Builders of small machine tools and handling lines need a brushless AC servo motor with a built-in holding brake for vertical axes. The load must stay put when power fails. The motor bolts to the common 80 mm servo face and runs from a cabinet drive. It works continuously in 40 °C air among dust and splashed coolant. Fitters tighten its M6 socket-head mounting screws from the motor's side, with an ordinary hex key.

The maker is a mid-sized motor firm with winding, machining, grinding, painting and assembly. It can buy castings of every kind, forgings, profiles, pressings, mouldings, sintered parts, sheet work, electronics and standard parts.

| Subject | Target or limit |
|---|---|
| Output | 750 W at 3000 rpm; 2.39 N m continuous, 7.1 N m peak |
| Drive | 220 V three-phase; 3 A continuous, 9 A peak |
| Feedback | 2500 lines a turn with commutation signals, 5 V |
| Holding torque without power | at least 3 N m; release on 24 V |
| Shaft load | 390 N radial, 20 mm from the mounting face, with 150 N axial toward the motor |
| Bearing life at that load | at least 20,000 h |
| Mounting face | 80 mm square; spigot 70 h7 x 3 mm; four 6.5 mm holes on a 90 mm circle |
| Shaft end | 19 h6, ending 35 mm from the face; 6 x 6 x 25 mm key; M6 end thread |
| Room, without loose leads | 225 mm behind the face; 60 mm from the axis on the lead side; 80 mm square elsewhere |
| Mass | at most 4.5 kg |
| Protection | IP65 for the body |
| Volume | 20,000 a year |
| Works cost | at most 80 euros |

---

**What the shaft has to carry**

750 W at 314 rad/s is 2.39 N m. The peak is three times that, and the whole reaction must reach the flange. The belt pull of 390 N acts outside the front bearing, so that bearing sees more than the pull itself. Splashes, a hot winding and a brake that closes without power complete the load cases.

**Where the brake goes**

The brake sits behind the stator and the encoder behind the brake, so the front bearing stays close to the flange. I compare two bodies. One long tube of 148 mm would save a casting and two O-rings. But its cooling grooves would leave only a 12 mm band of plain metal under a lead outlet, and the brake would need a seat deep inside it.

I choose a 94 mm stator housing, a 7 mm plate and a 47 mm brake housing. The plate carries the brake, the earth point and the power outlet. With shields and encoder cover the body is 204 mm long.

**A stator that a needle can wind**

A bore of 46 mm and a stack of 58 mm need a mean shear stress of 2.39 / (π/2 × 0.046² × 0.058) = 12.4 kPa, moderate for a motor without a fan. Separate tooth segments would take more copper, but twelve pieces must then be joined into a true ring. The cost limit favours one stamped ring: 116 sheets of 0.5 mm M400-50A, with twelve teeth.

Each tooth takes 48 turns, and four coils in series give 192 turns a phase. With eight poles and an assumed effective fundamental of 0.88 T in the gap, the magnets' stagger included, pole flux is 0.59 mWb. Phase voltage at 1000 rpm is 4.44 × 66.7 × 192 × 0.866 × 0.00059 = 29 V, or 50 V between lines. At 3000 rpm that is 150 V, which leaves room under 220 V. The torque constant is 0.83 N m/A, so 3 A gives 2.5 N m. I expect about 7.2 N m at 9 A after some saturation.

Wire of 0.63 mm leaves the needle a lane of about 1.5 mm between coils. It runs at 3 / 0.312 = 9.6 A/mm², which is high. A mean turn of 148 mm gives 192 × 0.148 × 0.0172 / 0.312 = 1.57 Ω a phase, so copper loss is 3 × 3² × 1.57 = 42 W cold and about 60 W hot.

**A rotor without cogging**

Twelve slots and eight poles cog 24 times a turn, every 15 degrees. Two rows of magnets, staggered by half of that, 7.5 degrees, oppose each other's cogging. The 3.3 mm NdFeB magnets are bonded between ribs of a 38 mm laminated core. A 0.2 mm aramid wrap keeps fragments of a cracked magnet out of the gap and leaves 0.5 mm of air. Brass rings at both ends have holes for balancing putty.

**Bearings around a 19 mm shaft**

The bearing centres lie 16.5 and 153.5 mm behind the face. The front one carries 390 × 173.5 / 137 = 494 N, the rear one 104 N.

A 20 mm bore is the next standard size that passes the 19 mm end. With the axial load, the equivalent load is about 0.56 × 494 + 2.1 × 150 = 590 N. A 6004, rated near 9.4 kN, would last about 22,000 h: little margin. A 6204, near 12.7 kN, gives about 55,000 h.

The 6204 is held both ways. The housing outgrows the shaft by 137 × 11e-6 × 70 = 0.11 mm when 70 K warmer, so the rear 6202 slides against a 60 N wave washer.

The C45 shaft sees 390 × 36.5 = 14.2 N m at the front bearing, or 18 MPa in 20 mm. Its 19 mm circlip groove sees 17 MPa, or about 51 MPa with a notch factor of 3, against some 250 MPa that C45 bears in reversed bending. Peak torque adds about 10 MPa of shear in the 15.5 mm left under the output keyway.

**Fins inside an 80 mm square**

A die-cast stator housing would thicken by 94 × tan 1.5° = 2.5 mm along its length, nearly as much as its 3 mm wall at the middle of a face. Machining from solid would strain the cost aim. Extruded 6063 needs no draft, and one profile serves both housings.

The corners are cut back to a 79 mm circle. An M6 head of 10 mm on the 90 mm circle then clears the body by 45 − 39.5 − 5 = 0.5 mm. The cooling grooves deepen toward the corners and leave at least 2.1 mm to the 74 mm bore.

The stator is shrunk in with 0.09 mm interference. At 90 °C only about 0.03 mm is left, and the bore's H7 tolerance can use that up. The wall is therefore also staked into four grooves in the stack.

Four M4 x 160 screws clamp everything from flange to rear shield. At 1.2 N m each pulls about 1.2 / (0.2 × 0.004) = 1500 N. Friction at the joints holds 0.15 × 6000 × 0.037 = 33 N m, against 7.1 N m.

**Keeping coolant out**

Five O-rings of 1.5 mm cord sit in 1.2 mm of room, a squeeze of one fifth. The tie screws pass outside them. A lip seal runs on a ground track of 19.97 mm, which the front bearing passes without touching.

**Bought brake and encoder**

The brake is a spring-applied 24 V, 12 W unit rated at 4 N m. Its disc slides on a square hub keyed to the shaft. The 2500-line optical encoder sits on an 8 mm stub. A thin spring plate stops its body from turning but lets it follow the shaft axially, so the encoder does not fight the bearing's end play.

**Six cores through one plate**

Three phase cores come from a ring board behind the winding, two from the brake and one from the earth terminal. They leave through a slot in the plate, sealed by a rubber stopper. Crimped rings on the sheaths pass a pull on the leads through the rubber to the outlet caps. Behind the encoder, a loop of slack lets the cover come off. The plugs are bought latching types.

**What the processes ask**

At 20,000 a year, shields, plate, cover and caps are die cast in A380, with draft and 0.5 mm of stock on turned faces. The caps need no machining. The front shield's bearing hub is turned in the same chucking as the bearing seat and register. It then serves as the grip for turning the spigot. The shaft is turned, then ground on its seats. Tooth insulators are moulded and the outlet seals pressed in NBR.

**Building and servicing it**

1. Stack, insulate and wind the stator, solder the board, then slide the housing over at 150 °C and stake it.
2. Press the front end onto the finished rotor by the bearing's inner ring, so no force passes through the balls.
3. Guide the stator over the rotor on a fixture, because the magnets pull hard.
4. Add plate, brake, rear bearing, brake housing and rear shield, and tighten the tie screws crosswise.
5. Align the encoder at electrical zero, then fit cover and outlets.

Once the rear bearing and the hub are pulled off, the brake unscrews from the rear, so the stator can stay closed when it is replaced.

**Check against the brief**

- Output and drive current: 2.5 N m at 3 A and about 7.2 N m at 9 A by estimate. Torque and winding temperature in 40 °C air are to be tested. The peak has almost no margin, and the continuous torque under 5%, before iron and seal drag. A field calculation, and a heat balance with iron loss and the brake's 12 W, must come before release.
- Feedback: met, 2500 lines with commutation tracks on 5 V.
- Holding: met by the brake's 4 N m rating, on 24 V.
- Shaft load and life: met, about 55,000 h at the front bearing. Grease life is to be tested.
- Mounting face and shaft end: met. The M6 heads have only 0.5 mm beside them, and the screws' play in their 6.5 mm holes can take half of that. A 5 mm hex key clears the corners by 45 − 39.5 − 2.9 = 2.6 mm.
- Room: met, 204 mm behind the face, 52 mm from the axis at the power outlet, 80 mm square elsewhere.
- Mass: about 4 kg by estimate, to be weighed.
- IP65: to be tested. The plugs are not sealed and must sit in a dry place. The shaft seal's lip faces inward and has no dust lip beside it; its maker must approve that, or a type with a dust lip must replace it.
- Volume: to be tested in a first batch. The dies, the common profile and stamped sheets suit it.
- Cost: not costed; parts and work have to be added up before the dies are ordered. One-piece laminations, the shared extrusion and unmachined caps serve it.

Still open: the needle's lane is tight, and a winding trial must prove it before the stamping tool is made. The leads are tied for shipping at bends of only two diameters, so the bundle must be undone before use. The cable supplier has yet to allow such bends; otherwise the loops must be widened.

design.py (build123d, millimetres) builds the pieces and their assembly, and ends with product, the parts list, where each made piece names the folder of its shop programs. Its other words: bodies: what moves as one, the first standing still; joins: how the copies of a body hold; joints: a tree, each at 0 in the pose drawn; cables: drawn only; order: each copy with the way it comes from, and how far; show: about six seconds of the product at work; stands: false if it is held, hung or bolted down; mounted: what a wall, door or bench holds; yearly: how many are made in a year; spec: the ratings, loads, sizes and flows of such a product; drives: what moves each axis. Part 1 of 2:

FILE: design.py
"""AC servo motor, 80 mm flange, 750 W at 3000 rpm, with holding brake and 2500-line encoder."""

import functools
import math

from build123d import *


# Pieces on the motor's axis are built along z, which points to the shaft end; y is up.
# A station (..._Z) is a distance from the flange face.

# ---- Frame
FRAME = 80
FLANGE_T = 8
FLANGE_CORNER = 4
STATOR_HOUSING_L = 94
PLATE_T = 7  # intermediate plate and rear shield
BRAKE_HOUSING_L = 47
COVER_L = 41
HOUSING_Z = -FLANGE_T
PLATE_Z = HOUSING_Z - STATOR_HOUSING_L
BRAKE_Z = PLATE_Z - PLATE_T
REAR_Z = BRAKE_Z - BRAKE_HOUSING_L
COVER_Z = REAR_Z - PLATE_T

# ---- Section of the housings
FACE_W = 52
ROOT_D = 79  # the corners are cut back to this circle
FIN_R = 0.4
GROOVE_W = 2.4
GROOVE_FIRST = 7.4
GROOVE_PITCH = 4.7
GROOVE_DEPTHS = (1, 2.2, 4, 6.5)
SHALLOW_GROOVE = 1  # over a tie screw, and in the corner walls
WALL_GROOVES = (32.5, 37)
EXTRUDED_BORE = 73
TIE_AT = (-21.5, 35.5)
TIE_HOLE = 4.5
TIE_SCREW_L = 160

# ---- Screws
M3, M4 = 3, 4
M3_CLEAR = 3.4
WASHER_T, LOCK_WASHER_T = 0.9, 1  # M4 and M3, pressed flat

# ---- Castings
STOCK = 0.5  # left on machined faces
DRAFT = 1.5
CORE_DRAFT = 3
CAST_R = 1
ROOT_R = 0.6
LEAD_IN = 0.5
EDGE_BREAK = 0.3  # where a turned face runs out within reach of a hand
WEB_T = 4

# ---- Registers, with their O-ring grooves
REGISTER_D = 74  # H7
REGISTER_L = 4
REGISTER_WALL = 3
REGISTER_PLAY = 0.06
CORD = 1.5
RING_AT = 1.7  # from the shoulder
RING_GROOVE_W = 2
RING_GROOVE_DEPTH = 1.2

# ---- Front shield: mounting face of the 80 mm servo frame, spigot 70 h7, holes on PCD 90
SPIGOT_D = 70
SPIGOT_H = 3
MOUNT_PCD = 90
MOUNT_HOLE = 6.5
NOTCH_W = 8.2
NOTCH_DEPTH = 5.5  # the heads stay 0.6 under the mounting face
POCKET_OD = 62
POCKET_ID = 40
POCKET_DEPTH = 3
POCKET_RIB = 6
MOUTH_D = 35
MOUTH_Z = -2.5
SEAL = (20, 30, 5)  # bore, outside, width
SEAL_Z = MOUTH_Z
SEAL_STOP_D = 29
FRONT_BEARING = (20, 47, 14)  # 6204
FRONT_BEARING_Z = -9.5
FRONT_SHOULDER_D = 41
FRONT_HUB_D = 53
FRONT_HUB_Z = -27
FRONT_GRIP_L = 13  # of the hub, turned true to the bearing's seat; the spigot is turned from it
BORE_CLIP = (49.5, 1.85, 1.75)  # DIN 472 47: groove diameter, groove width, ring thickness
RIB_T = 2.5
RIBS = 8

# ---- Stator
SHEET = 0.5
SHEETS = 116
STACK_L = SHEETS * SHEET
STACK_Z = -34.5
STACK_END_Z = STACK_Z - STACK_L
STATOR_D = REGISTER_D + 0.09  # shrink fit; 0.03 is left when the housing is at 90 C
STATOR_BORE = 46
TEETH = 12
TOOTH_W = 6.6
TOOTH_NECK = 24.5  # from the axis, along the tooth
SLOT_FLOOR = 32.5
SLOT_MOUTH = 2.4
TIP_T = 0.8
SLOT_R = 0.5
WELD_GROOVE_D = 2
WELD_GROOVES = 4
STAKE_L = 2  # of the housing's metal in each groove
STAKE_HEAD = 0.5
STAKE_DENT = (3, 0.7, 2.7)  # width, depth, length
PEG_D = 1.6
PEG_AT = 34.4
PEG_L = 2
MOULD_PLAY = 0.1  # a side
FILM = 0.25
LINER_LAP = 1.5  # beyond either end of the stack
LINER_LIP = 1.9  # under the tooth's tip
PLINTH_H = LINER_LAP + MOULD_PLAY
FOOT_TO = 35.6
SADDLE_W = TOOTH_W + 2 * FILM
SADDLE_H = 2.3
SADDLE_R = 0.6
CHEEK_T = 1.1
INNER_CHEEK = (11.2, 5.5)  # width, height
OUTER_CHEEK = (13, 7)
COIL_FROM, COIL_TO = 24.8, 32  # along the tooth
COIL_BUILD = (2.3, 4.2)  # thickness at either end, which leaves the winding needle a lane of 1.5
WIRE_D = 0.63  # 0.68 over the enamel
TAIL_AT = (3.2, 30.3)
BOARD = (48, 66, 1.6)  # bore, outside, thickness
BOARD_Z = STACK_END_Z - OUTER_CHEEK[1]
TAIL_HOLE = 0.9
PHASE_HOLE = 1.4
PHASE_PAD_R = 25.9
PHASE_PAD_PITCH = 11  # degrees
TOOTH_ANGLES = [360 / TEETH * (k + 0.5) for k in range(TEETH)]

# ---- Rotor
POLES = 8
ROWS = 2
STAGGER = 7.5
CORE_D = 38
CORE_BORE = 22
CORE_RIB = (1, 0.6)  # width, height
MAGNET_T = 3.3
MAGNET_CROWN_R = 9
MAGNET_ARC = 41.5
ROW_L = STACK_L / ROWS
MAGNET_L = ROW_L - 0.2  # room for the stack's tolerance
WRAP_T = 0.2
BALANCE_RING = (42, 3)
BALANCE_HOLES = (8, 3, 33)  # count, diameter, circle

# ---- Shaft: end 19 h6 with a DIN 6885 keyway and an M6 end thread
SHAFT_D = 19
SHAFT_END_Z = 35
SHAFT_STEP_Z = 5
KEY = 6
KEYWAY_W = KEY - 0.03  # P9
KEY_L = 25
KEYWAY_DEPTH = 3.5
KEY_ANGLE = -45
END_THREAD = (6, 20)  # depth
TIGHT = 0.01  # k5 bearing seats
SEAL_TRACK_D = SEAL[0] - 0.03  # the bearing passes it without touching
CORE_SEAT_D = CORE_BORE + 0.04  # turned, then knurled straight; the knurl is drawn plain
COLLAR_D = 26
NECK_D = 21
HUB_SEAT_D = 18
HUB_Z = -130
HUB_L = 15
HUB_KEY_L = 14
FRONT_CLIP = (19, 2.6, 4)  # DIN 471 20: groove diameter, ring width, lug height
HUB_CLIP = (17, 2.4, 3.9)  # DIN 471 18
CLIP_T, CLIP_SLOT = 1.2, 1.3
REAR_BEARING = (15, 35, 11)  # 6202
REAR_BEARING_Z = -148
REAR_NECK_D = 12
STUB_D = 8
STUB_Z = -164
STUB_L = 15.5
STUB_THREAD = (4, 12)
SLIDE_PLAY = 0.02

# ---- Intermediate plate and brake
PLATE_BORE = 27
WINDOW = (21, 23.5, 33)  # width, from, to
LEAD_SLOT = (20, 3.2)
SLOT_FLOOR_Y = 28
EARTH_AT = (20, -2)
EARTH_BOSS = (7.5, 2)
BRAKE_D = REGISTER_D - 2 * REGISTER_WALL
BRAKE_BODY = (28, 20)  # bore, length
BRAKE_COIL = (37, 54, 12)
BRAKE_GAP = 0.25
ARMATURE_T, DISC_T, END_PLATE_T = 4, 4, 3
DISC_D = 55
BRAKE_PLATE_BORE = 38
ARMATURE_BORE = 29  # it covers the magnet's inner pole
ARMATURE_RELIEF = 1  # on the disc's side, for the corners of the hub
BRAKE_POLE_R = 30.5  # circle of the springs, guides and screws
BRAKE_SPRING = (4.4, 0.8, 12)  # outside, wire, depth of its pocket
BRAKE_SPRINGS = 6
GUIDE_D = 5
BRAKE_NOTCH = 6.4  # for the screws' heads
BRAKE_LEAD_AT = (8.5, 26)
BRAKE_LEAD_PITCH = 1.8
HUB_AF, HUB_OD = 28, 36
HUB_NOSE = (27, 3.5)  # diameter and length of the round end that runs inside the armature

# ---- Rear shield, encoder and cover
WAVE_WASHER = (29, 34.6, 0.4, 1.7)  # bore, outside, sheet, working height
REAR_HUB_D = 41
REAR_BORE = 18
ENCODER_D = 44
ENCODER_L = 27
ENCODER_BASE_L = 12
ENCODER_HUB = (14, 18)
ENCODER_BOARD_AT = 18  # behind the rear shield
ENCODER_SOCKET = (16, 6, 7.5)
MOUNT_T = 0.4
MOUNT_POSTS = (4, 13.5)  # diameter and radius of the two posts by which the body stands on its spring mount
MOUNT_RELIEF = (45, 1)  # diameter and depth of the room in the rear shield that the spring mount flexes into
ENCODER_SCREW_R = 26
ENCODER_BOSS = (6, 2)
COVER_D = 70
COVER_BORE = 65  # H7
COVER_WALL = 2.7
COVER_DRAFT = 1
COVER_EDGE_R = 2
COVER_FLANGE_T = 5
COVER_INSET = 1.2
COVER_SCREW_AT = (21.5, 35)
TIE_RELIEF = (4.7, 2.8)  # for the tie screws' tips
PAD_W, PAD_Y = 36, 36
PAD_FROM, PAD_TO = -7, -39
PAD_HOLE = 10
PAD_BUSH = (7.6, 4.5)  # bore and length of the seal's bush in that hole
PAD_RIB = (7, 27, -18)  # width, underside and end of the ribs that keep the pad's threads blind
PAD_THREAD = (M3, 5.5)  # size, depth
PAD_TAP_DRILL = (2.5, 6.7)

# ---- Cable outlets, built as they stand: x along the motor, z up from the seat
GASKET_T, GASKET_SET = 1, 0.8  # free and squeezed
GASKET_UNDERSIDE = (GASKET_SET - GASKET_T) / 2
CAP_DRAFT = 2
ENCODER_CAP = (25, 30, 13)
ENCODER_CAP_Z = -187
ENCODER_CAP_SHOULDER = 8
ENCODER_CAP_CROWN = 12
ENCODER_CAP_SLOPE = 8
ENCODER_CAP_SCREWS = [(x, y) for x in (-8, 2) for y in (-10.5, 10.5)]
ENCODER_CAP_SEAT = 4.5  # under the screws' washers
ENCODER_CAP_RAIL = 7.8  # from the middle to the two rails that it stands on
ENCODER_CAP_ROOM = (-11.3, 4, 11.6)  # from x, to x, width
ENCODER_GROMMET = (2, 6, 4.8)  # from x, height of the cable, radius
PAD_HOLE_X = -5
POWER_CAP = (21, 42, 12)
POWER_CAP_Z = PLATE_Z - POWER_CAP[0] / 2
POWER_CAP_R = 2.5
POWER_CAP_WALL = 2
POWER_CAP_SCREW_AT = (6.3, 16.5)
POWER_CAP_SEAT = 8
POWER_CAP_FOOT = (3.7, 13.4)  # inner corner of the two feet that it stands on
POWER_GROMMET = (-5.5, 5.5, 4.5)  # to x, height of the cables, radius
POWER_LEAD_Y, BRAKE_LEAD_Y = 5.5, -5.5
SLOT_X = (POWER_CAP[0] - PLATE_T) / 2
ENCODER_LEAD_D, POWER_LEAD_D, BRAKE_LEAD_D = 6.5, 6.5, 6
CORE_WIRE_D, SIGNAL_BUNDLE_D = 1.5, 3.6
CORE_PITCH = 3  # in the lead slot
CORE_BEND = 3 * CORE_WIRE_D
STOPPER_L = 5  # of the rubber in the lead slot
SQUEEZE = 0.2  # a side: of that stopper, of the grommets, and of their holes on the leads
GASKET_GAP = 0.2  # beside rails and feet
GASKET_LAND = 1.5
LEAD_RING = (1, 3)  # wall and length of the rings that are crimped on the sheaths
PLUG_PITCH = 4.2
PLUG_BODY_L, PLUG_PIN_L = 13, 10
BACKSHELL_L = 20

UP = (Align.CENTER, Align.CENTER, Align.MIN)
DOWN = (Align.CENTER, Align.CENTER, Align.MAX)


def slope(degrees):
    return math.tan(math.radians(degrees))


def polar(radius, degrees):
    return radius * math.cos(math.radians(degrees)), radius * math.sin(math.radians(degrees))


def turned(point, degrees):
    c, s = polar(1, degrees)
    return point[0] * c - point[1] * s, point[0] * s + point[1] * c


def pinwheel(point):
    return [turned(point, 90 * k) for k in range(4)]


def ring_of(count, radius, start=0):
    return [polar(radius, start + 360 / count * k) for k in range(count)]


def at_height(points, z):
    return [(x, y, z) for x, y in points]


def outline(points, plane=Plane.XY):
    """A closed polygon; a point's third number is the radius of that corner."""
    with BuildSketch(plane) as sketch:
        with BuildLine():
            Polyline(*[p[:2] for p in points], close=True)
        make_face()
        for x, y, radius in (p for p in points if len(p) > 2):
            fillet(sketch.vertices().sort_by_distance((x, y, 0))[0], radius)
    return sketch.sketch


def half_section(points):
    return outline(points, Plane.XZ)


def outside_of(contour):
    """What a turning tool takes off along a contour of (radius, z) that starts at the free end."""
    return half_section([*contour, (FRAME, contour[-1][1]), (FRAME, contour[0][1])])


def inside_of(contour):
    """What a boring bar takes out along a contour of (radius, z)."""
    return half_section([*contour, (0, contour[-1][1]), (0, contour[0][1])])


def groove_section(r0, r1, z0, z1):
    return half_section([(r0, z0), (r1, z0), (r1, z1), (r0, z1)])


def register_contour(bore, shoulder, way):
    """A spigot for that bore, from its tip to its shoulder and out over the joint face."""
    r, tip = (bore - REGISTER_PLAY) / 2, shoulder + way * REGISTER_L
    return [(r - 2 * LEAD_IN, tip + way * LEAD_IN), (r, tip - way * LEAD_IN), (r, shoulder), (FRAME * 0.72, shoulder)]


def ring_groove(bore, shoulder, way):
    middle = shoulder + way * RING_AT
    return bore / 2 - RING_GROOVE_DEPTH, bore / 2, middle - RING_GROOVE_W / 2, middle + RING_GROOVE_W / 2


def bore_mouth(d, face, way):
    """The chamfered start of a bore in a face that looks along way."""
    return [(d / 2 + 2 * LEAD_IN, face + way * LEAD_IN), (d / 2, face - way * LEAD_IN)]


def rim(part, z):
    """The outline of a piece's joint face at that height."""
    return max((face.outer_wire() for face in part.faces().filter_by_position(Axis.Z, z - 0.01, z + 0.01)), key=lambda wire: wire.length)


def cast_spigot(bore, shoulder, way, length=REGISTER_L):
    """Half the section of a spigot as cast."""
    r, root = bore / 2 + STOCK, shoulder + way * STOCK
    foot = r + length * slope(CORE_DRAFT)
    return [(0, shoulder), (foot + 1, shoulder), (foot + 1, root), (foot, root, ROOT_R), (r - 0.1, shoulder + way * length), (0, shoulder + way * length)]


def frame_outline(inset=0.0, corner=1.2):
    """The cross of four faces with its corners cut back to a circle."""
    with BuildSketch() as sketch:
        Rectangle(FRAME - 2 * inset, FACE_W - 2 * inset)
        Rectangle(FACE_W - 2 * inset, FRAME - 2 * inset)
        Circle(ROOT_D / 2 - inset)
        fillet(sketch.vertices(), corner)
    return sketch.sketch


def core_pin(d, start, end):
    """A tapered pin, d across where it leaves the die at start."""
    thin = d / 2 - abs(end - start) * slope(CORE_DRAFT)
    with BuildPart() as pin:
        revolve(half_section([(0, start), (d / 2, start), (thin, end), (0, end)]), Axis.Z)
    return pin.part


def cast_hub(radius, root, tip):
    """Half the section of a hub or boss, with its draft and the radius at its root."""
    foot, sunk = radius + abs(tip - root) * slope(DRAFT), root - math.copysign(1, tip - root)
    return half_section([(0, sunk), (foot + 1, sunk), (foot + 1, root), (foot, root, ROOT_R), (radius, tip), (0, tip)])


def ring_pockets(inner, outer, ribs, rib, face, floor, draft=CORE_DRAFT):
    """The steel that cores a ring out between ribs, from a face to a floor."""
    with BuildPart() as pockets:
        with BuildSketch(Plane.XY.offset(face)) as mouths:
            Circle(outer)
            Circle(inner, mode=Mode.SUBTRACT)
            with PolarLocations(outer / 2, ribs, 180 / ribs):
                Rectangle(outer + 2, rib, mode=Mode.SUBTRACT)
            fillet(mouths.vertices(), 2)
        extrude(amount=floor - face, taper=draft)
        fillet(pockets.edges().filter_by_position(Axis.Z, floor - 0.01, floor + 0.01), CAST_R)
    return pockets.part


# ================================================================ Front shield

FRONT_PARTING = -FLANGE_T - STOCK
FRONT_BEARING_END_Z = FRONT_BEARING_Z - FRONT_BEARING[2]
FLANGE_FACE = [(SPIGOT_D / 2 - 2 * LEAD_IN, SPIGOT_H + LEAD_IN), (SPIGOT_D / 2, SPIGOT_H - LEAD_IN), (SPIGOT_D / 2, 0), (FRAME * 0.72, 0)]
SEAL_BORE = [
    *bore_mouth(MOUTH_D, SPIGOT_H, 1), (MOUTH_D / 2, MOUTH_Z),
    (SEAL[1] / 2 + LEAD_IN, MOUTH_Z), (SEAL[1] / 2, MOUTH_Z - LEAD_IN), (SEAL[1] / 2, SEAL_Z - SEAL[2]),
    (SEAL_STOP_D / 2, SEAL_Z - SEAL[2]), (SEAL_STOP_D / 2, FRONT_PARTING - LEAD_IN),
]
FRONT_SEAT = [*bore_mouth(FRONT_BEARING[1], FRONT_HUB_Z, -1), (FRONT_BEARING[1] / 2, FRONT_BEARING_Z), (FRONT_SHOULDER_D / 2 - LEAD_IN, FRONT_BEARING_Z)]
FRONT_GRIP = [
    (FRONT_HUB_D / 2 - 2 * EDGE_BREAK, FRONT_HUB_Z - EDGE_BREAK), (FRONT_HUB_D / 2, FRONT_HUB_Z + EDGE_BREAK),
    (FRONT_HUB_D / 2, FRONT_HUB_Z + FRONT_GRIP_L), (FRONT_HUB_D / 2 + 2 * STOCK, FRONT_HUB_Z + FRONT_GRIP_L + 2 * STOCK),
]
BORE_CLIP_GROOVE = (FRONT_BEARING[1] / 2 - 1, BORE_CLIP[0] / 2, FRONT_BEARING_END_Z - BORE_CLIP[1], FRONT_BEARING_END_Z)
MOUNT_HOLES = ring_of(4, MOUNT_PCD / 2, 45)


@functools.cache
def front_shield_casting():
    lean, tip = slope(CORE_DRAFT), -FLANGE_T - REGISTER_L
    seat, hub, ring = FRONT_BEARING[1] / 2 - STOCK, FRONT_HUB_D / 2 + STOCK, REGISTER_D / 2 - REGISTER_WALL
    with BuildPart() as shield:
        with BuildSketch(Plane.XY.offset(FRONT_PARTING)):
            RectangleRounded(FRAME, FRAME, FLANGE_CORNER)
        extrude(amount=FLANGE_T + 2 * STOCK, taper=DRAFT)
        revolve(half_section(cast_spigot(SPIGOT_D, 0, 1, SPIGOT_H)), Axis.Z)
        revolve(half_section(cast_spigot(REGISTER_D, -FLANGE_T, -1)), Axis.Z)
        revolve(cast_hub(hub, tip, FRONT_HUB_Z), Axis.Z)
        # cored out between bearing hub and register, down to the web
        add(ring_pockets(hub + 1.1, ring, RIBS, RIB_T, tip, -WEB_T - 1), mode=Mode.SUBTRACT)
        # cored bore, with a ring groove between seal and bearing shoulder
        shoulder, throat = FRONT_SHOULDER_D / 2, SEAL_STOP_D / 2 - STOCK
        revolve(half_section([
            (0, SPIGOT_H), (MOUTH_D / 2 - 0.3, SPIGOT_H), (MOUTH_D / 2 - 0.6, MOUTH_Z + STOCK, ROOT_R), (throat + 0.5, MOUTH_Z + STOCK), (throat, FRONT_PARTING),
            (shoulder - 3, FRONT_PARTING), (shoulder - 2.75, -WEB_T - 0.5, CAST_R), (shoulder - 0.3, -WEB_T - 0.5, CAST_R), (shoulder, FRONT_BEARING_Z - STOCK),
            (seat - 0.3, FRONT_BEARING_Z - STOCK, ROOT_R), (seat + 0.3, FRONT_HUB_Z), (0, FRONT_HUB_Z),
        ]), Axis.Z, mode=Mode.SUBTRACT)
        # four pockets between diagonal ribs
        add(ring_pockets(POCKET_ID / 2, POCKET_OD / 2, 4, POCKET_RIB, SPIGOT_H, SPIGOT_H - POCKET_DEPTH, 2 * CORE_DRAFT), mode=Mode.SUBTRACT)
        # open notches for the tie screws' heads
        with BuildSketch(Plane.XY.offset(STOCK)):
            for k, point in enumerate(pinwheel((TIE_AT[0], TIE_AT[1] + NOTCH_W / 2))):
                with Locations(point):
                    SlotCenterToCenter(NOTCH_W, NOTCH_W + 2 * (NOTCH_DEPTH + STOCK) * lean, rotation=90 * (k + 1))
        extrude(amount=-NOTCH_DEPTH - STOCK, taper=CORE_DRAFT, mode=Mode.SUBTRACT)
        with Locations(*MOUNT_HOLES):
            add(core_pin(MOUNT_HOLE - 0.4, STOCK, FRONT_PARTING), mode=Mode.SUBTRACT)
    return shield.part


def make_front_shield():
    with BuildPart() as shield:
        add(front_shield_casting())
        for contour in (FLANGE_FACE, FRONT_GRIP, register_contour(REGISTER_D, -FLANGE_T, -1)):
            revolve(outside_of(contour), Axis.Z, mode=Mode.SUBTRACT)
        for contour in (SEAL_BORE, FRONT_SEAT):
            revolve(inside_of(contour), Axis.Z, mode=Mode.SUBTRACT)
        for groove in (BORE_CLIP_GROOVE, ring_groove(REGISTER_D, -FLANGE_T, -1)):
            revolve(groove_section(*groove), Axis.Z, mode=Mode.SUBTRACT)
        for z in (0, -FLANGE_T):
            chamfer(rim(shield.part, z).edges(), EDGE_BREAK)
        with Locations(*MOUNT_HOLES):
            CounterSinkHole(MOUNT_HOLE / 2, MOUNT_HOLE / 2 + EDGE_BREAK, counter_sink_angle=90)
        with Locations(*pinwheel(TIE_AT)):
            Hole(TIE_HOLE / 2)
    return shield.part


# ================================================================ Housings

@functools.cache
def housing_section():
    half = FRAME / 2
    with BuildSketch() as section:
        Rectangle(FRAME, FACE_W)
        Rectangle(FACE_W, FRAME)
        Circle(ROOT_D / 2)
        with PolarLocations(0, 4):
            for side in (-1, 1):
                for k, depth in enumerate(GROOVE_DEPTHS):
                    x = side * (GROOVE_FIRST + k * GROOVE_PITCH)
                    over_tie = abs(x - TIE_AT[0]) < GROOVE_W
                    with Locations((x, half)):
                        Rectangle(GROOVE_W, 2 * (SHALLOW_GROOVE if over_tie else depth), mode=Mode.SUBTRACT)
                with Locations(*[(side * FACE_W / 2, y) for y in WALL_GROOVES]):
                    Rectangle(2 * SHALLOW_GROOVE, GROOVE_W - 0.4, mode=Mode.SUBTRACT)
        fillet(section.vertices(), FIN_R)
        Circle(EXTRUDED_BORE / 2, mode=Mode.SUBTRACT)
        with Locations(*pinwheel(TIE_AT)):
            Circle(TIE_HOLE / 2, mode=Mode.SUBTRACT)
    return section.sketch


def housing_bore(face, way, depth):
    """A register or the stator's seat, bored that deep into an end face."""
    return [*bore_mouth(REGISTER_D, face, way), (REGISTER_D / 2, face - way * depth), (EXTRUDED_BORE / 2 - LEAD_IN, face - way * depth)]


REGISTER_DEPTH = REGISTER_L + 1
STATOR_SEAT_DEPTH = STACK_Z - PLATE_Z


def housing(length, rear_depth):
    with BuildPart() as tube:
        extrude(housing_section(), amount=-length)
        revolve(inside_of(housing_bore(0, 1, REGISTER_DEPTH)), Axis.Z, mode=Mode.SUBTRACT)
        revolve(inside_of(housing_bore(-length, -1, rear_depth)), Axis.Z, mode=Mode.SUBTRACT)
    return tube.part


def make_stator_housing():
    """Behind the stack its wall is staked into the four weld grooves and over the last sheet, so that the stator stays put when hot."""
    wall, face = REGISTER_D / 2, STACK_END_Z - HOUSING_Z
    (width, depth, length), back = STAKE_DENT, face - STAKE_HEAD
    with BuildPart() as staked:
        add(housing(STATOR_HOUSING_L, STATOR_SEAT_DEPTH))
        dent = extrude(half_section([(wall - depth, back), (wall + depth, back), (wall - depth, back - 2 * length)]), amount=width / 2, both=True, mode=Mode.PRIVATE)
        with PolarLocations(0, WELD_GROOVES, 45):
            add(dent, mode=Mode.SUBTRACT)
            with Locations((wall, 0, face)):
                Box(2 * depth, width, STAKE_HEAD, align=DOWN)
        with Locations(*at_height(WELD_GROOVES_AT, face)):
            Cylinder(WELD_GROOVE_D / 2, STAKE_L, align=UP)
    return staked.part


def make_brake_housing():
    return housing(BRAKE_HOUSING_L, REGISTER_DEPTH)


# ================================================================ Intermediate plate and rear shield

PLATE_PARTING = STOCK
WEB_Z = WEB_T - PLATE_T
BRAKE_PILOT = [*bore_mouth(BRAKE_D + REGISTER_PLAY, -PLATE_T - REGISTER_L, -1), ((BRAKE_D + REGISTER_PLAY) / 2, -PLATE_T), (PLATE_BORE / 2 - 1, -PLATE_T)]
BRAKE_SCREWS = ring_of(3, BRAKE_POLE_R, 60)
CAP_THREAD = (2.5, 5.5)  # size, depth
CAP_TAP_DRILL = (2.05, 6.7)
PLATE_TOP = FRAME / 2  # milled flat under the outlet
CAP_HOLES = [(side * POWER_CAP_SCREW_AT[1], PLATE_TOP, POWER_CAP_Z + POWER_CAP_SCREW_AT[0] - PLATE_Z) for side in (-1, 1)]


def plate_blank():
    """The outline that both plates share, with stock on either face and the front spigot as cast."""
    with BuildPart() as blank:
        extrude(frame_outline().moved(Location((0, 0, PLATE_PARTING))), amount=-PLATE_T - 2 * STOCK, taper=DRAFT)
        revolve(half_section(cast_spigot(REGISTER_D, 0, 1)), Axis.Z)
    return blank.part


def screw_boss(d, height):
    """It stands on a plate's web."""
    with BuildPart() as boss:
        revolve(cast_hub(d / 2, WEB_Z, WEB_Z + height), Axis.Z)
    return boss.part


@functools.cache
def intermediate_plate_casting():
    ring, back = REGISTER_D / 2 - REGISTER_WALL, -PLATE_T - STOCK
    with BuildPart() as plate:
        add(plate_blank())
        with BuildSketch(Plane.XY.offset(PLATE_PARTING)):  # stock on the outlet's seat
            with Locations((0, PLATE_TOP + STOCK)):
                RectangleRounded(FACE_W - 3, 3, 1, align=(Align.CENTER, Align.MAX))
        extrude(amount=-PLATE_T - 2 * STOCK, taper=DRAFT)
        revolve(half_section(cast_spigot(REGISTER_D, -PLATE_T, -1)), Axis.Z)
        revolve(half_section([
            (0, REGISTER_L), (ring + 1.2, REGISTER_L), (ring + 0.5, REGISTER_L - 1), (ring + 0.1, WEB_Z, CAST_R), (PLATE_BORE / 2 + 0.3, WEB_Z), (PLATE_BORE / 2, back),
            (ring - STOCK - 0.1, back, ROOT_R), (ring - 0.3, -PLATE_T - REGISTER_L), (0, -PLATE_T - REGISTER_L),
        ]), Axis.Z, mode=Mode.SUBTRACT)
        with Locations(EARTH_AT):
            add(screw_boss(*EARTH_BOSS))
        with BuildSketch(Plane.XY.offset(WEB_Z)) as window:  # for the brake's leads
            with Locations((0, WINDOW[1])):
                Rectangle(WINDOW[0], FRAME, align=(Align.CENTER, Align.MIN))
            Circle(WINDOW[2] - 0.4, mode=Mode.INTERSECT)
            fillet(window.vertices(), 1.5)
        extrude(amount=-WEB_T - STOCK, taper=CORE_DRAFT + 1, mode=Mode.SUBTRACT)
        with Locations(*pinwheel(TIE_AT)):
            add(core_pin(TIE_HOLE - 0.4, back, PLATE_PARTING), mode=Mode.SUBTRACT)
    return plate.part


def make_intermediate_plate():
    with BuildPart() as plate:
        add(intermediate_plate_casting())
        for shoulder, way in ((0, 1), (-PLATE_T, -1)):
            revolve(outside_of(register_contour(REGISTER_D, shoulder, way)), Axis.Z, mode=Mode.SUBTRACT)
            revolve(groove_section(*ring_groove(REGISTER_D, shoulder, way)), Axis.Z, mode=Mode.SUBTRACT)
        revolve(inside_of(BRAKE_PILOT), Axis.Z, mode=Mode.SUBTRACT)
        with Locations(*pinwheel(TIE_AT)):
            Hole(TIE_HOLE / 2)
        with Locations(*BRAKE_SCREWS, EARTH_AT):
            Hole(M3 / 2)
        top = Plane(origin=(0, PLATE_TOP, -PLATE_T / 2), x_dir=(1, 0, 0), z_dir=(0, 1, 0))
        with Locations(top):
            Box(FRAME, 2 * PLATE_T, 1, align=UP, mode=Mode.SUBTRACT)
        with Locations(*[Plane(origin=point, z_dir=top.z_dir) for point in CAP_HOLES]):
            Hole(CAP_THREAD[0] / 2, CAP_THREAD[1])
            add(drilled(*CAP_TAP_DRILL), mode=Mode.SUBTRACT)
        with BuildSketch(top):
            SlotOverall(*LEAD_SLOT)
        extrude(amount=SLOT_FLOOR_Y - PLATE_TOP, mode=Mode.SUBTRACT)
    return plate.part


def drilled(d, depth):
    """A blind hole down from z = 0, with the point of a 140 degree drill."""
    with BuildPart() as hole:
        revolve(half_section([(0, 0), (d / 2, 0), (d / 2, -depth), (0, -depth - d / 2 * slope(20))]), Axis.Z)
    return hole.part


REAR_HUB_TIP = REAR_BEARING_Z - REAR_Z + LEAD_IN
WASHER_Z = REAR_BEARING_Z - REAR_BEARING[2] - WAVE_WASHER[3]
REAR_SEAT_D = REAR_BEARING[1] + SLIDE_PLAY
REAR_SEAT = [*bore_mouth(REAR_SEAT_D, REAR_HUB_TIP, 1), (REAR_SEAT_D / 2, WASHER_Z - REAR_Z), (REAR_BORE / 2 - 1, WASHER_Z - REAR_Z)]
PILOT_BORE = COVER_BORE - 2 * REGISTER_WALL
RELIEF_Z = MOUNT_RELIEF[1] - PLATE_T
ENCODER_SEAT = [
    (PILOT_BORE / 2, -PLATE_T - REGISTER_L - LEAD_IN), (PILOT_BORE / 2, -PLATE_T),
    (MOUNT_RELIEF[0] / 2, -PLATE_T), (MOUNT_RELIEF[0] / 2, RELIEF_Z), (REAR_BORE / 2 - 1, RELIEF_Z),
]
ENCODER_SCREWS = ring_of(2, ENCODER_SCREW_R)


@functools.cache
def rear_shield_casting():
    ring, back, hub, seat = REGISTER_D / 2 - REGISTER_WALL, -PLATE_T - STOCK, REAR_HUB_D / 2, REAR_SEAT_D / 2 - STOCK
    floor, tip, relief = WASHER_Z - REAR_Z + STOCK, -PLATE_T - REGISTER_L, MOUNT_RELIEF[0] / 2 - STOCK
    with BuildPart() as shield:
        add(plate_blank())
        revolve(half_section(cast_spigot(COVER_BORE, -PLATE_T, -1)), Axis.Z)
        revolve(cast_hub(hub, REGISTER_L, REAR_HUB_TIP), Axis.Z)
        add(ring_pockets(hub + 1, ring, RIBS // 2, RIB_T, REGISTER_L, WEB_Z), mode=Mode.SUBTRACT)
        revolve(half_section([
            (0, REAR_HUB_TIP), (seat + 0.3, REAR_HUB_TIP), (seat - 0.3, floor, ROOT_R), (REAR_BORE / 2 + 0.3, floor),
            (REAR_BORE / 2, RELIEF_Z - STOCK), (relief - 0.1, RELIEF_Z - STOCK, ROOT_R), (relief + 0.1, back),
            (PILOT_BORE / 2 - STOCK - 0.1, back, ROOT_R), (PILOT_BORE / 2 - 0.3, tip), (0, tip),
        ]), Axis.Z, mode=Mode.SUBTRACT)
        with Locations(*ENCODER_SCREWS):
            add(screw_boss(*ENCODER_BOSS))
    return shield.part


def make_rear_shield():
    with BuildPart() as shield:
        add(rear_shield_casting())
        for bore, shoulder, way in ((REGISTER_D, 0, 1), (COVER_BORE, -PLATE_T, -1)):
            revolve(outside_of(register_contour(bore, shoulder, way)), Axis.Z, mode=Mode.SUBTRACT)
            revolve(groove_section(*ring_groove(bore, shoulder, way)), Axis.Z, mode=Mode.SUBTRACT)
        for contour in (REAR_SEAT, ENCODER_SEAT):
            revolve(inside_of(contour), Axis.Z, mode=Mode.SUBTRACT)
        chamfer(rim(shield.part, -PLATE_T).edges(), EDGE_BREAK)
        with Locations(*pinwheel(TIE_AT)):
            Hole(M4 / 2)
        with Locations(*pinwheel(COVER_SCREW_AT), *ENCODER_SCREWS):
            Hole(M3 / 2)
    return shield.part


# ================================================================ Encoder cover

COVER_PARTING = STOCK
COVER_MOUTH = [*bore_mouth(COVER_BORE, 0, 1), (COVER_BORE / 2, -REGISTER_DEPTH), (COVER_BORE / 2 - 2 * LEAD_IN, -REGISTER_DEPTH)]
PAD_PLANE = Plane(origin=(0, PAD_Y, ENCODER_CAP_Z - COVER_Z), x_dir=(0, 0, 1), z_dir=(0, 1, 0))
PAD_DEPTH = 9  # of the lead's hole


@functools.cache
def encoder_cover_casting():
    lean = slope(COVER_DRAFT)
    outer, inner = COVER_D / 2, COVER_D / 2 - COVER_WALL - 0.1
    narrowing = (COVER_L - COVER_FLANGE_T) * lean
    with BuildPart() as cover:
        extrude(frame_outline(COVER_INSET, 1.5).moved(Location((0, 0, COVER_PARTING))), amount=-COVER_FLANGE_T - STOCK, taper=DRAFT)
        revolve(half_section([
            (0, -1), (outer + 1, -1), (outer + 1, -COVER_FLANGE_T), (outer, -COVER_FLANGE_T, ROOT_R), (outer - narrowing, -COVER_L, COVER_EDGE_R), (0, -COVER_L),
        ]), Axis.Z)
        with BuildSketch(Plane.XY.offset(-COVER_FLANGE_T)):  # pad for the outlet
            with Locations((0, PAD_Y + 0.9)):
                RectangleRounded(PAD_W + 0.6, 16, 1, align=(Align.CENTER, Align.MAX))
        extrude(amount=PAD_TO + COVER_FLANGE_T, taper=COVER_DRAFT)
        revolve(half_section([
            (0, COVER_PARTING), (inner, COVER_PARTING), (inner - COVER_L * slope(DRAFT), COVER_WALL - COVER_L, CAST_R), (0, COVER_WALL - COVER_L),
        ]), Axis.Z, mode=Mode.SUBTRACT)
        width, underside, end = PAD_RIB
        root = COVER_WALL - COVER_L - 0.1
        with BuildSketch(Plane.XY.offset(root)):
            with Locations(*[(y, underside) for _, y in ENCODER_CAP_SCREWS[:2]]):
                RectangleRounded(width, width + 1, 2.5, align=(Align.CENTER, Align.MIN))
        extrude(amount=end - root, taper=DRAFT)
        with Locations(*pinwheel(TIE_AT)):
            add(core_pin(TIE_RELIEF[0], COVER_PARTING, -TIE_RELIEF[1]), mode=Mode.SUBTRACT)
    return cover.part


def make_encoder_cover():
    with BuildPart() as cover:
        add(encoder_cover_casting())
        Box(2 * FRAME, 2 * FRAME, 1, align=UP, mode=Mode.SUBTRACT)
        revolve(inside_of(COVER_MOUTH), Axis.Z, mode=Mode.SUBTRACT)
        with Locations(*pinwheel(COVER_SCREW_AT)):
            Hole(M3_CLEAR / 2)
        with Locations((0, PAD_Y, PAD_FROM)):
            Box(FRAME, 2, COVER_L, align=(Align.CENTER, Align.MIN, Align.MAX), mode=Mode.SUBTRACT)
        with Locations(PAD_PLANE):
            with Locations(*ENCODER_CAP_SCREWS):
                Hole(PAD_THREAD[0] / 2, PAD_THREAD[1])
                add(drilled(*PAD_TAP_DRILL), mode=Mode.SUBTRACT)
            with Locations((PAD_HOLE_X, 0)):
                CounterSinkHole(PAD_HOLE / 2, PAD_HOLE / 2 + LEAD_IN, PAD_DEPTH, 90)
    return cover.part


# ================================================================ Cable outlets

def arch(centre, height, radius, plane):
    """A round-topped opening with drafted sides that stands on z = 0."""
    foot, top = radius + height * slope(CORE_DRAFT), height + radius
    head = foot - top * slope(CORE_DRAFT)
    return outline([(centre - foot, 0), (centre + foot, 0), (centre + head, top, radius - 0.2), (centre - head, top, radius - 0.2)], plane)


def encoder_cap_side():
    length, _, height = ENCODER_CAP
    return outline([(-length / 2, GASKET_SET), (length / 2, GASKET_SET), (length / 2 - ENCODER_CAP_SLOPE, height, 2), (-length / 2 + height * slope(CAP_DRAFT), height, 1)], Plane.XZ)


def encoder_cap_outside():
    length, width, height = ENCODER_CAP
    shoulder = width / 2 - ENCODER_CAP_SHOULDER * slope(CAP_DRAFT)
    with BuildPart() as cap:
        extrude(encoder_cap_side(), amount=width, both=True)
        half = [(width / 2, GASKET_SET), (shoulder, ENCODER_CAP_SHOULDER + 0.5, 1.5), (ENCODER_CAP_CROWN / 2 + 1, height - 0.2, 8)]
        extrude(outline([*half, *[(-p[0], *p[1:]) for p in reversed(half)]], Plane.YZ), amount=length, both=True, mode=Mode.INTERSECT)
        with Locations(*ENCODER_CAP_SCREWS):
            add(core_pin(7, height, ENCODER_CAP_SEAT), mode=Mode.SUBTRACT)
    return cap.part


def encoder_cap_room():
    rear, front, width = ENCODER_CAP_ROOM
    _, axis, radius = ENCODER_GROMMET
    with BuildPart() as room:
        with BuildSketch(Plane.XY.offset(GASKET_SET)):
            with Locations(((rear + front) / 2, 0)):
                RectangleRounded(front - rear, width, 1.5)
        extrude(amount=axis + radius + SQUEEZE - GASKET_SET, taper=CORE_DRAFT)
        fillet(room.edges().group_by(Axis.Z)[-1], ROOT_R)
    return room.part


def make_encoder_outlet_cap():
    """Its rails stand on the cover's pad, and the seal is squeezed between them."""
    length, width, _ = ENCODER_CAP
    start, axis, radius = ENCODER_GROMMET
    rail = width / 2 - ENCODER_CAP_RAIL
    with BuildPart() as cap:
        add(encoder_cap_outside())
        with BuildSketch(Plane.XY.offset(GASKET_SET)):
            with GridLocations(0, width - rail, 1, 2):
                Rectangle(length, rail)
        extrude(amount=-GASKET_SET, taper=2 * CORE_DRAFT)
        add(encoder_cap_room(), mode=Mode.SUBTRACT)
        extrude(arch(0, axis, radius, Plane.YZ.offset(start)), amount=length, dir=(1, 0, 0), mode=Mode.SUBTRACT)
        with Locations(*ENCODER_CAP_SCREWS):
            add(core_pin(M3_CLEAR + 0.5, 0, ENCODER_CAP_SEAT), mode=Mode.SUBTRACT)
    return cap.part


def make_encoder_outlet_seal():
    length, width, _ = ENCODER_CAP
    start, axis, radius = ENCODER_GROMMET
    with BuildPart() as seal:
        add(encoder_cap_room())  # a flange, which takes the lead's pull to the cap
        split(bisect_by=Plane.YZ.offset(start))
        extrude(arch(0, axis, radius + SQUEEZE, Plane.YZ.offset(start + 1)), amount=length, dir=(1, 0, 0))
        extrude(encoder_cap_side(), amount=width, both=True, mode=Mode.INTERSECT)
        with BuildSketch(Plane.XY.offset(GASKET_UNDERSIDE)):
            RectangleRounded(length, 2 * (ENCODER_CAP_RAIL - GASKET_GAP), 0.5)
        extrude(amount=GASKET_T)
        with Locations((PAD_HOLE_X, 0, GASKET_UNDERSIDE)):
            Cone(PAD_HOLE / 2 - 0.15, PAD_HOLE / 2, PAD_BUSH[1], align=DOWN)
            Cylinder(PAD_BUSH[0] / 2, 2 * PAD_BUSH[1], mode=Mode.SUBTRACT)
        with BuildSketch(Plane.YZ):
            with Locations((0, axis)):
                Circle(ENCODER_LEAD_D / 2 - SQUEEZE)
        extrude(amount=length, mode=Mode.SUBTRACT)
    return seal.part


POWER_CAP_SCREWS = [(POWER_CAP_SCREW_AT[0], side * POWER_CAP_SCREW_AT[1]) for side in (-1, 1)]
POWER_LEADS = ((POWER_LEAD_Y, POWER_LEAD_D), (BRAKE_LEAD_Y, BRAKE_LEAD_D))
IN_SLOT = {core: (k - 2.5) * CORE_PITCH for k, core in enumerate(("brake 1", "brake 2", "W", "U", "V", "earth"))}


def power_cap_corners(inset=0.0):
    """The two corners of the outlet that lie over the plate."""
    x, y = (size - inset for size in POWER_CAP_FOOT)
    with BuildSketch() as corners:
        with Locations((x, y)):
            RectangleRounded(POWER_CAP[0], POWER_CAP[0], 1, align=(Align.MIN, Align.MIN))
        mirror(about=Plane.XZ)
    return corners.sketch


def power_cap_outside():
    length, width, height = POWER_CAP
    with BuildPart() as cap:
        with BuildSketch(Plane.XY.offset(GASKET_SET)):
            RectangleRounded(length, width, POWER_CAP_R)
        extrude(amount=height - GASKET_SET, taper=DRAFT)
        fillet(cap.edges().group_by(Axis.Z)[-1], 0.6)
        with Locations(*POWER_CAP_SCREWS):
            add(core_pin(5.4, height, POWER_CAP_SEAT), mode=Mode.SUBTRACT)
    return cap.part


def power_cap_room():
    """It leaves the screws' bosses."""
    length, width, _ = POWER_CAP
    _, axis, radius = POWER_GROMMET
    rear, front, wide = POWER_CAP_WALL - length / 2, SLOT_X + LEAD_SLOT[1] / 2 + 0.2, width / 2 - POWER_CAP_WALL
    step, narrow = (size - GASKET_GAP - GASKET_LAND for size in POWER_CAP_FOOT)
    half = [(rear, wide, 2), (step, wide, 2), (step, narrow, 2), (front, narrow, 2)]
    floor = outline([*[(x, -y, r) for x, y, r in half], *reversed(half)], Plane.XY.offset(GASKET_SET))
    with BuildPart() as room:
        extrude(floor, amount=axis + radius + SQUEEZE - GASKET_SET, dir=(0, 0, 1), taper=CORE_DRAFT)
        fillet(room.edges().group_by(Axis.Z)[-1], ROOT_R)
    return room.part


def make_power_outlet_cap():
    """Its feet stand on the intermediate plate, under the screws."""
    length, width, _ = POWER_CAP
    end, axis, radius = POWER_GROMMET
    with BuildPart() as cap:
        add(power_cap_outside())
        with BuildSketch(Plane.XY.offset(GASKET_SET)):
            RectangleRounded(length, width, POWER_CAP_R)
            add(power_cap_corners(), mode=Mode.INTERSECT)
        extrude(amount=-GASKET_SET, taper=2 * CORE_DRAFT)
        add(power_cap_room(), mode=Mode.SUBTRACT)
        for y, _ in POWER_LEADS:
            extrude(arch(y, axis, radius, Plane.YZ.offset(end)), amount=length, dir=(-1, 0, 0), mode=Mode.SUBTRACT)
        with Locations(*POWER_CAP_SCREWS):
            add(core_pin(3.7, 0, POWER_CAP_SEAT), mode=Mode.SUBTRACT)
    return cap.part


def make_power_outlet_seal():
    """Its stopper seals the six cores in the plate's slot; its sheet and grommets keep splashes out of the cap."""
    length, width, height = POWER_CAP
    end, axis, radius = POWER_GROMMET
    with BuildPart() as seal:
        add(power_cap_room())  # a flange, which takes the leads' pull to the cap
        with Locations((end, 0)):
            Box(length, 2 * POWER_CAP_FOOT[1], height, align=(Align.MAX, Align.CENTER, Align.MIN), mode=Mode.INTERSECT)
        with BuildSketch(Plane.XY.offset(GASKET_UNDERSIDE)):
            RectangleRounded(length, width, POWER_CAP_R)
            add(power_cap_corners(GASKET_GAP), mode=Mode.SUBTRACT)
        extrude(amount=GASKET_T)
        with BuildSketch(Plane.XY.offset(GASKET_UNDERSIDE)):
            with Locations((SLOT_X, 0)):
                SlotOverall(*[size + 2 * SQUEEZE for size in LEAD_SLOT], rotation=90)
        extrude(amount=-STOPPER_L)
        chamfer(seal.edges().group_by(Axis.Z)[0], LEAD_IN)
        with Locations(*[(SLOT_X, y) for y in IN_SLOT.values()]):
            Hole(CORE_WIRE_D / 2)
        for y, d in POWER_LEADS:
            extrude(arch(y, axis, radius + SQUEEZE, Plane.YZ.offset(end - 1)), amount=end - 1 + length / 2, dir=(-1, 0, 0))
            with BuildSketch(Plane.YZ):
                with Locations((y, axis)):
                    Circle(d / 2 - SQUEEZE)
            extrude(amount=-length, mode=Mode.SUBTRACT)
    return seal.part


def make_lead_ring(lead):
    """Crimped on the end of a sheath, behind its grommet."""
    wall, length = LEAD_RING
    return tube(lead, lead + 2 * wall, length)


# ================================================================ Stator

def slot_points():
    """One slot, about the y axis, from the bore round to the bore."""
    half, mouth = 180 / TEETH, SLOT_MOUTH / 2
    side = [
        (mouth, STATOR_BORE / 2 - 1), (mouth, STATOR_BORE / 2 + TIP_T),
        (*turned((-TOOTH_W / 2, TOOTH_NECK), -half), SLOT_R), (*turned((-TOOTH_W / 2, SLOT_FLOOR), -half), SLOT_R),
    ]
    return [*side, (0, SLOT_FLOOR / math.cos(math.radians(half)), 2), *[(-p[0], *p[1:]) for p in reversed(side)]]


PEG_HOLES = [turned((0, PEG_AT), angle) for angle in TOOTH_ANGLES]
WELD_GROOVES_AT = ring_of(WELD_GROOVES, STATOR_D / 2 + 0.3, 45)


def make_stator_lamination():
    with BuildPart() as lamination:
        with BuildSketch():
            Circle(STATOR_D / 2)
            Circle(STATOR_BORE / 2, mode=Mode.SUBTRACT)
            with PolarLocations(0, TEETH):
                add(outline(slot_points()), mode=Mode.SUBTRACT)
            with Locations(*PEG_HOLES):
                Circle(PEG_D / 2, mode=Mode.SUBTRACT)
            with Locations(*WELD_GROOVES_AT):
                Circle(WELD_GROOVE_D / 2, mode=Mode.SUBTRACT)
        extrude(amount=SHEET)
    return lamination.part


TIP_CORNER = turned(slot_points()[1], 180 / TEETH)
LIP_FOLD = math.degrees(math.atan2(-TOOTH_W / 2 - TIP_CORNER[0], TOOTH_NECK - TIP_CORNER[1]))
LINER_L = STACK_L + 2 * LINER_LAP


def liner_points(inset):
    half, flank, shift = 180 / TEETH, -TOOTH_W / 2 - inset, inset * slope(LIP_FOLD / 2)
    neck, lip = TOOTH_NECK + shift, polar(LINER_LIP - shift, -90 - LIP_FOLD)
    side = [turned((flank + lip[0], neck + lip[1]), -half), *[(*turned((flank, y), -half), SLOT_R - inset) for y in (neck, SLOT_FLOOR - inset)]]
    return [*side, (0, (SLOT_FLOOR - inset) / math.cos(math.radians(half)), 2 - inset), *[(-p[0], *p[1:]) for p in reversed(side)]]


def make_slot_liner():
    with BuildPart() as liner:
        extrude(outline([*liner_points(0), *reversed(liner_points(FILM))]), amount=LINER_L, dir=(0, 0, 1))
    return liner.part


def make_tooth_insulator():
    """It lies on the end of the tooth that points along y; its plinth stands between two liners, and its saddle stops them."""
    tooth, yoke, foot = TOOTH_W / 2 - MOULD_PLAY, SLOT_FLOOR + MOULD_PLAY, OUTER_CHEEK[0] / 2
    side = [(tooth, COIL_FROM - CHEEK_T), (tooth, yoke), (foot, yoke), (foot, FOOT_TO)]
    saddle = [(-SADDLE_W / 2, PLINTH_H), (SADDLE_W / 2, PLINTH_H), (SADDLE_W / 2, SADDLE_H, SADDLE_R), (-SADDLE_W / 2, SADDLE_H, SADDLE_R)]
    with BuildPart() as insulator:
        extrude(outline([*side, *[(-x, y) for x, y in reversed(side)]], Plane.XY.offset(PLINTH_H)), amount=-PLINTH_H, taper=1)
        extrude(outline(saddle, Plane.XZ.offset(-COIL_FROM + 0.5)), amount=COIL_TO - COIL_FROM + 1, dir=(0, 1, 0))
        for (width, height), y in ((INNER_CHEEK, COIL_FROM - CHEEK_T / 2), (OUTER_CHEEK, COIL_TO + CHEEK_T / 2)):
            with BuildSketch(Plane.XY.offset(PLINTH_H)):
                with Locations((0, y)):
                    Rectangle(width, CHEEK_T)
            extrude(amount=height - PLINTH_H, taper=1)
        with Locations((0, PEG_AT)):
            Cylinder(PEG_D / 2 - MOULD_PLAY, PEG_L, align=DOWN)
        chamfer(insulator.edges().group_by(Axis.Z)[0], 0.3)
    return insulator.part


TAILS = [(side * TAIL_AT[0], TAIL_AT[1]) for side in (-1, 1)]


def make_coil():
    """48 turns round the tooth that points along y; z = 0 is the middle of the stack."""
    # drawn as the envelope of its turns
    length = STACK_L + 2 * SADDLE_H
    with BuildPart() as coil:
        for y, build in zip((COIL_FROM, COIL_TO), COIL_BUILD):
            with BuildSketch(Plane.XZ.offset(-y)):
                RectangleRounded(SADDLE_W + 2 * build, length + 2 * build, build + SADDLE_R)
        loft()
        with BuildSketch(Plane.XZ):
            RectangleRounded(SADDLE_W, length, SADDLE_R)
        extrude(amount=-FRAME, mode=Mode.SUBTRACT)
        with Locations(*at_height(TAILS, -length / 2 - 1)):
            Cylinder(WIRE_D / 2, OUTER_CHEEK[1] - SADDLE_H + BOARD[2] - 0.4, align=DOWN)
    return coil.part


TAIL_HOLES = [[turned(tail, angle) for tail in reversed(TAILS)] for angle in TOOTH_ANGLES]
PHASE_PADS = {phase: turned((0, PHASE_PAD_R), (k - 1) * PHASE_PAD_PITCH) for k, phase in enumerate("VUW")}


def make_connection_board():
    with BuildPart() as board:
        with BuildSketch():
            Circle(BOARD[1] / 2)
            Circle(BOARD[0] / 2, mode=Mode.SUBTRACT)
            with Locations(*[hole for pair in TAIL_HOLES for hole in pair]):
                Circle(TAIL_HOLE / 2, mode=Mode.SUBTRACT)
            with Locations(*PHASE_PADS.values()):
                Circle(PHASE_HOLE / 2, mode=Mode.SUBTRACT)
        extrude(amount=BOARD[2])
    return board.part


# ================================================================ Rotor

CORE_SEAT_Z = STACK_Z + BALANCE_RING[1]
CORE_SEAT_END_Z = STACK_END_Z - BALANCE_RING[1]
HUB_END_Z = HUB_Z - HUB_L
REAR_SEAT_END_Z = REAR_BEARING_Z - REAR_BEARING[2] - 1
STUB_END_Z = STUB_Z - STUB_L

# steps of the shaft, each from its outer end toward the collar: diameter, from, to, lead-in
FRONT_STEPS = [
    (SHAFT_D, SHAFT_END_Z, SHAFT_STEP_Z, 1),
    (FRONT_BEARING[0] + TIGHT, SHAFT_STEP_Z, FRONT_BEARING_END_Z, LEAD_IN),
    (COLLAR_D, FRONT_BEARING_END_Z, CORE_SEAT_Z + 1, LEAD_IN),
]
REAR_STEPS = [
    (STUB_D - SLIDE_PLAY, STUB_END_Z, STUB_Z, LEAD_IN),
    (REAR_NECK_D, STUB_Z, REAR_SEAT_END_Z, 0.3),
    (REAR_BEARING[0] + TIGHT, REAR_SEAT_END_Z, REAR_BEARING_Z, LEAD_IN),
    (HUB_SEAT_D - SLIDE_PLAY, REAR_BEARING_Z, HUB_Z, 0.3),
    (NECK_D, HUB_Z, CORE_SEAT_END_Z - 1, 0.3),
    (CORE_SEAT_D, CORE_SEAT_END_Z - 1, CORE_SEAT_Z, LEAD_IN),
    (COLLAR_D, CORE_SEAT_Z, CORE_SEAT_Z + 1, 0.3),
]
CLIP_GROOVES = [
    (FRONT_CLIP[0] / 2, COLLAR_D / 2, FRONT_BEARING_Z, FRONT_BEARING_Z + CLIP_SLOT),
    (HUB_CLIP[0] / 2, COLLAR_D / 2, HUB_END_Z - CLIP_SLOT, HUB_END_Z),
]
SEAL_TRACK = (SEAL_TRACK_D / 2, COLLAR_D / 2, FRONT_BEARING_Z + CLIP_SLOT / 2, SHAFT_STEP_Z)
# keyways: height of the floor, centres of the round ends
KEYWAYS = [
    (SHAFT_D / 2 - KEYWAY_DEPTH, SHAFT_END_Z - KEY_L + KEY / 2, SHAFT_END_Z + KEY),
    (HUB_SEAT_D / 2 - KEYWAY_DEPTH, HUB_Z - HUB_L / 2 - (HUB_KEY_L - KEY) / 2, HUB_Z - HUB_L / 2 + (HUB_KEY_L - KEY) / 2),
]
# end holes: face, way it looks, thread, its depth, tap drill, its depth
END_HOLES = [(SHAFT_END_Z, 1, *END_THREAD, 5, END_THREAD[1] + 3), (STUB_END_Z, -1, *STUB_THREAD, 3.3, STUB_THREAD[1] + 2)]


def step_contour(steps):
    points = []
    for d, start, end, lead in steps:
        points += [(d / 2 - lead, start), (d / 2, start + math.copysign(lead, end - start)), (d / 2, end)]
    return [p for k, p in enumerate(points) if k == 0 or math.dist(p, points[k - 1]) > 0.05]


def make_shaft():
    with BuildPart() as shaft:
        revolve(half_section([(0, SHAFT_END_Z), *step_contour(FRONT_STEPS), *step_contour(REAR_STEPS)[-2::-1], (0, STUB_END_Z)]), Axis.Z)
        for groove in (*CLIP_GROOVES, SEAL_TRACK):
            revolve(groove_section(*groove), Axis.Z, mode=Mode.SUBTRACT)
        for floor, z0, z1 in KEYWAYS:
            with BuildSketch(Plane.XZ.offset(-floor)):
                with Locations((0, (z0 + z1) / 2)):
                    SlotCenterToCenter(z1 - z0, KEYWAY_W, rotation=90)
            extrude(amount=-KEY, mode=Mode.SUBTRACT)
        for face, way, thread, depth, drill, drill_depth in END_HOLES:
            with Locations(Plane(origin=(0, 0, face), z_dir=(0, 0, way))):
                CounterSinkHole(thread / 2, thread / 2 + 0.25, depth, 60)
                add(drilled(drill, drill_depth), mode=Mode.SUBTRACT)
    return shaft.part


def make_rotor_lamination():
    with BuildPart() as lamination:
        with BuildSketch():
            Circle(CORE_D / 2)
            with PolarLocations(CORE_D / 2, POLES, 180 / POLES):  # ribs that space the magnets
                RectangleRounded(2 * CORE_RIB[1], CORE_RIB[0], 0.25)
            Circle(CORE_BORE / 2, mode=Mode.SUBTRACT)
        extrude(amount=SHEET)
    return lamination.part


CROWN_AT = CORE_D / 2 + MAGNET_T - MAGNET_CROWN_R


def make_magnet():
    with BuildPart() as magnet:
        with BuildSketch():
            with Locations((CROWN_AT, 0)):
                Circle(MAGNET_CROWN_R)
            add(outline([(0, 0), polar(CORE_D, -MAGNET_ARC / 2), polar(CORE_D, MAGNET_ARC / 2)]), mode=Mode.INTERSECT)
            Circle(CORE_D / 2, mode=Mode.SUBTRACT)
        extrude(amount=MAGNET_L)
    return magnet.part


def tube(bore, outside, length):
    with BuildPart() as ring:
        Cylinder(outside / 2, length, align=UP)
        Hole(bore / 2)
    return ring.part


def make_magnet_wrap():
    """Tape drawn tight over the crowns of one row."""
    with BuildPart() as wrap:
        with BuildSketch():
            for radius, mode in ((MAGNET_CROWN_R + WRAP_T, Mode.ADD), (MAGNET_CROWN_R, Mode.SUBTRACT)):
                corners = ring_of(POLES, CROWN_AT + radius / math.cos(math.pi / POLES))
                add(outline([(*corner, radius) for corner in corners]), mode=mode)
        extrude(amount=MAGNET_L)
    return wrap.part


BALANCE_HOLES_AT = ring_of(BALANCE_HOLES[0], BALANCE_HOLES[2] / 2)
RING_EDGE = 0.3


def make_balance_ring():
    with BuildPart() as ring:
        add(tube(CORE_BORE, *BALANCE_RING))
        chamfer(ring.edges().filter_by(GeomType.CIRCLE).group_by(Axis.Z)[-1], RING_EDGE)
        with Locations(*BALANCE_HOLES_AT):  # they take the balancing putty
            Hole(BALANCE_HOLES[1] / 2)
    return ring.part


# ================================================================ Bought: brake, with its mounting face at z = 0

ARMATURE_AT = -BRAKE_BODY[1] - BRAKE_GAP
DISC_AT = ARMATURE_AT - ARMATURE_T
END_PLATE_AT = DISC_AT - DISC_T
GUIDES = ring_of(3, BRAKE_POLE_R, 0)
SPRING_POCKETS = ring_of(BRAKE_SPRINGS, BRAKE_POLE_R, 30)
BRAKE_LEADS = [(-BRAKE_LEAD_AT[0] + k * BRAKE_LEAD_PITCH, BRAKE_LEAD_AT[1]) for k in range(2)]


def screw_notches():
    with BuildSketch() as notches:
        with PolarLocations(BRAKE_POLE_R + BRAKE_NOTCH / 2, len(BRAKE_SCREWS), 60):
            SlotCenterToCenter(BRAKE_NOTCH, BRAKE_NOTCH)
    return notches.sketch


def make_brake_magnet_body():
    bore, length = BRAKE_BODY
    with BuildPart() as body:
        Cylinder(BRAKE_D / 2, length, align=DOWN)
        chamfer(body.edges().group_by(Axis.Z)[-1], LEAD_IN)
        Hole(bore / 2)
        revolve(groove_section(BRAKE_COIL[0] / 2, BRAKE_COIL[1] / 2, -length, BRAKE_COIL[2] - length), Axis.Z, mode=Mode.SUBTRACT)
        with Locations(*at_height(SPRING_POCKETS, -length)):
            Cylinder(BRAKE_SPRING[0] / 2 + 0.2, BRAKE_SPRING[2], align=UP, mode=Mode.SUBTRACT)
        with Locations(*at_height(GUIDES, -length)):
            Cylinder(GUIDE_D / 2, -END_PLATE_AT - length, align=DOWN)
        with Locations(*BRAKE_SCREWS):
            Hole(M3_CLEAR / 2)
        with Locations(*BRAKE_LEADS):
            Hole(0.8, length - BRAKE_COIL[2])
    return body.part


def make_brake_coil():
    return tube(BRAKE_COIL[0], BRAKE_COIL[1], BRAKE_COIL[2] - 0.5)


def make_brake_spring():
    outside, wire, pocket = BRAKE_SPRING
    return tube(outside - 2 * wire, outside, pocket + BRAKE_GAP)


def make_brake_armature():
    with BuildPart() as armature:
        add(tube(ARMATURE_BORE, BRAKE_D, ARMATURE_T))
        Cylinder(BRAKE_PLATE_BORE / 2, ARMATURE_RELIEF, align=UP, mode=Mode.SUBTRACT)
        with Locations(*GUIDES):
            Hole(GUIDE_D / 2 + 0.1)
        extrude(screw_notches(), amount=ARMATURE_T, mode=Mode.SUBTRACT)
    return armature.part


def make_brake_end_plate():
    with BuildPart() as plate:
        add(tube(BRAKE_PLATE_BORE, BRAKE_D, END_PLATE_T))
        with Locations(*GUIDES):  # heads of the screws in the guide sleeves
            Cylinder(2.75, 1.6, align=DOWN)
        extrude(screw_notches(), amount=END_PLATE_T, mode=Mode.SUBTRACT)
    return plate.part


def hub_square(play=0.0):
    with BuildSketch() as square:
        Rectangle(HUB_AF + play, HUB_AF + play)
        Circle((HUB_OD + play) / 2, mode=Mode.INTERSECT)
    return square.sketch
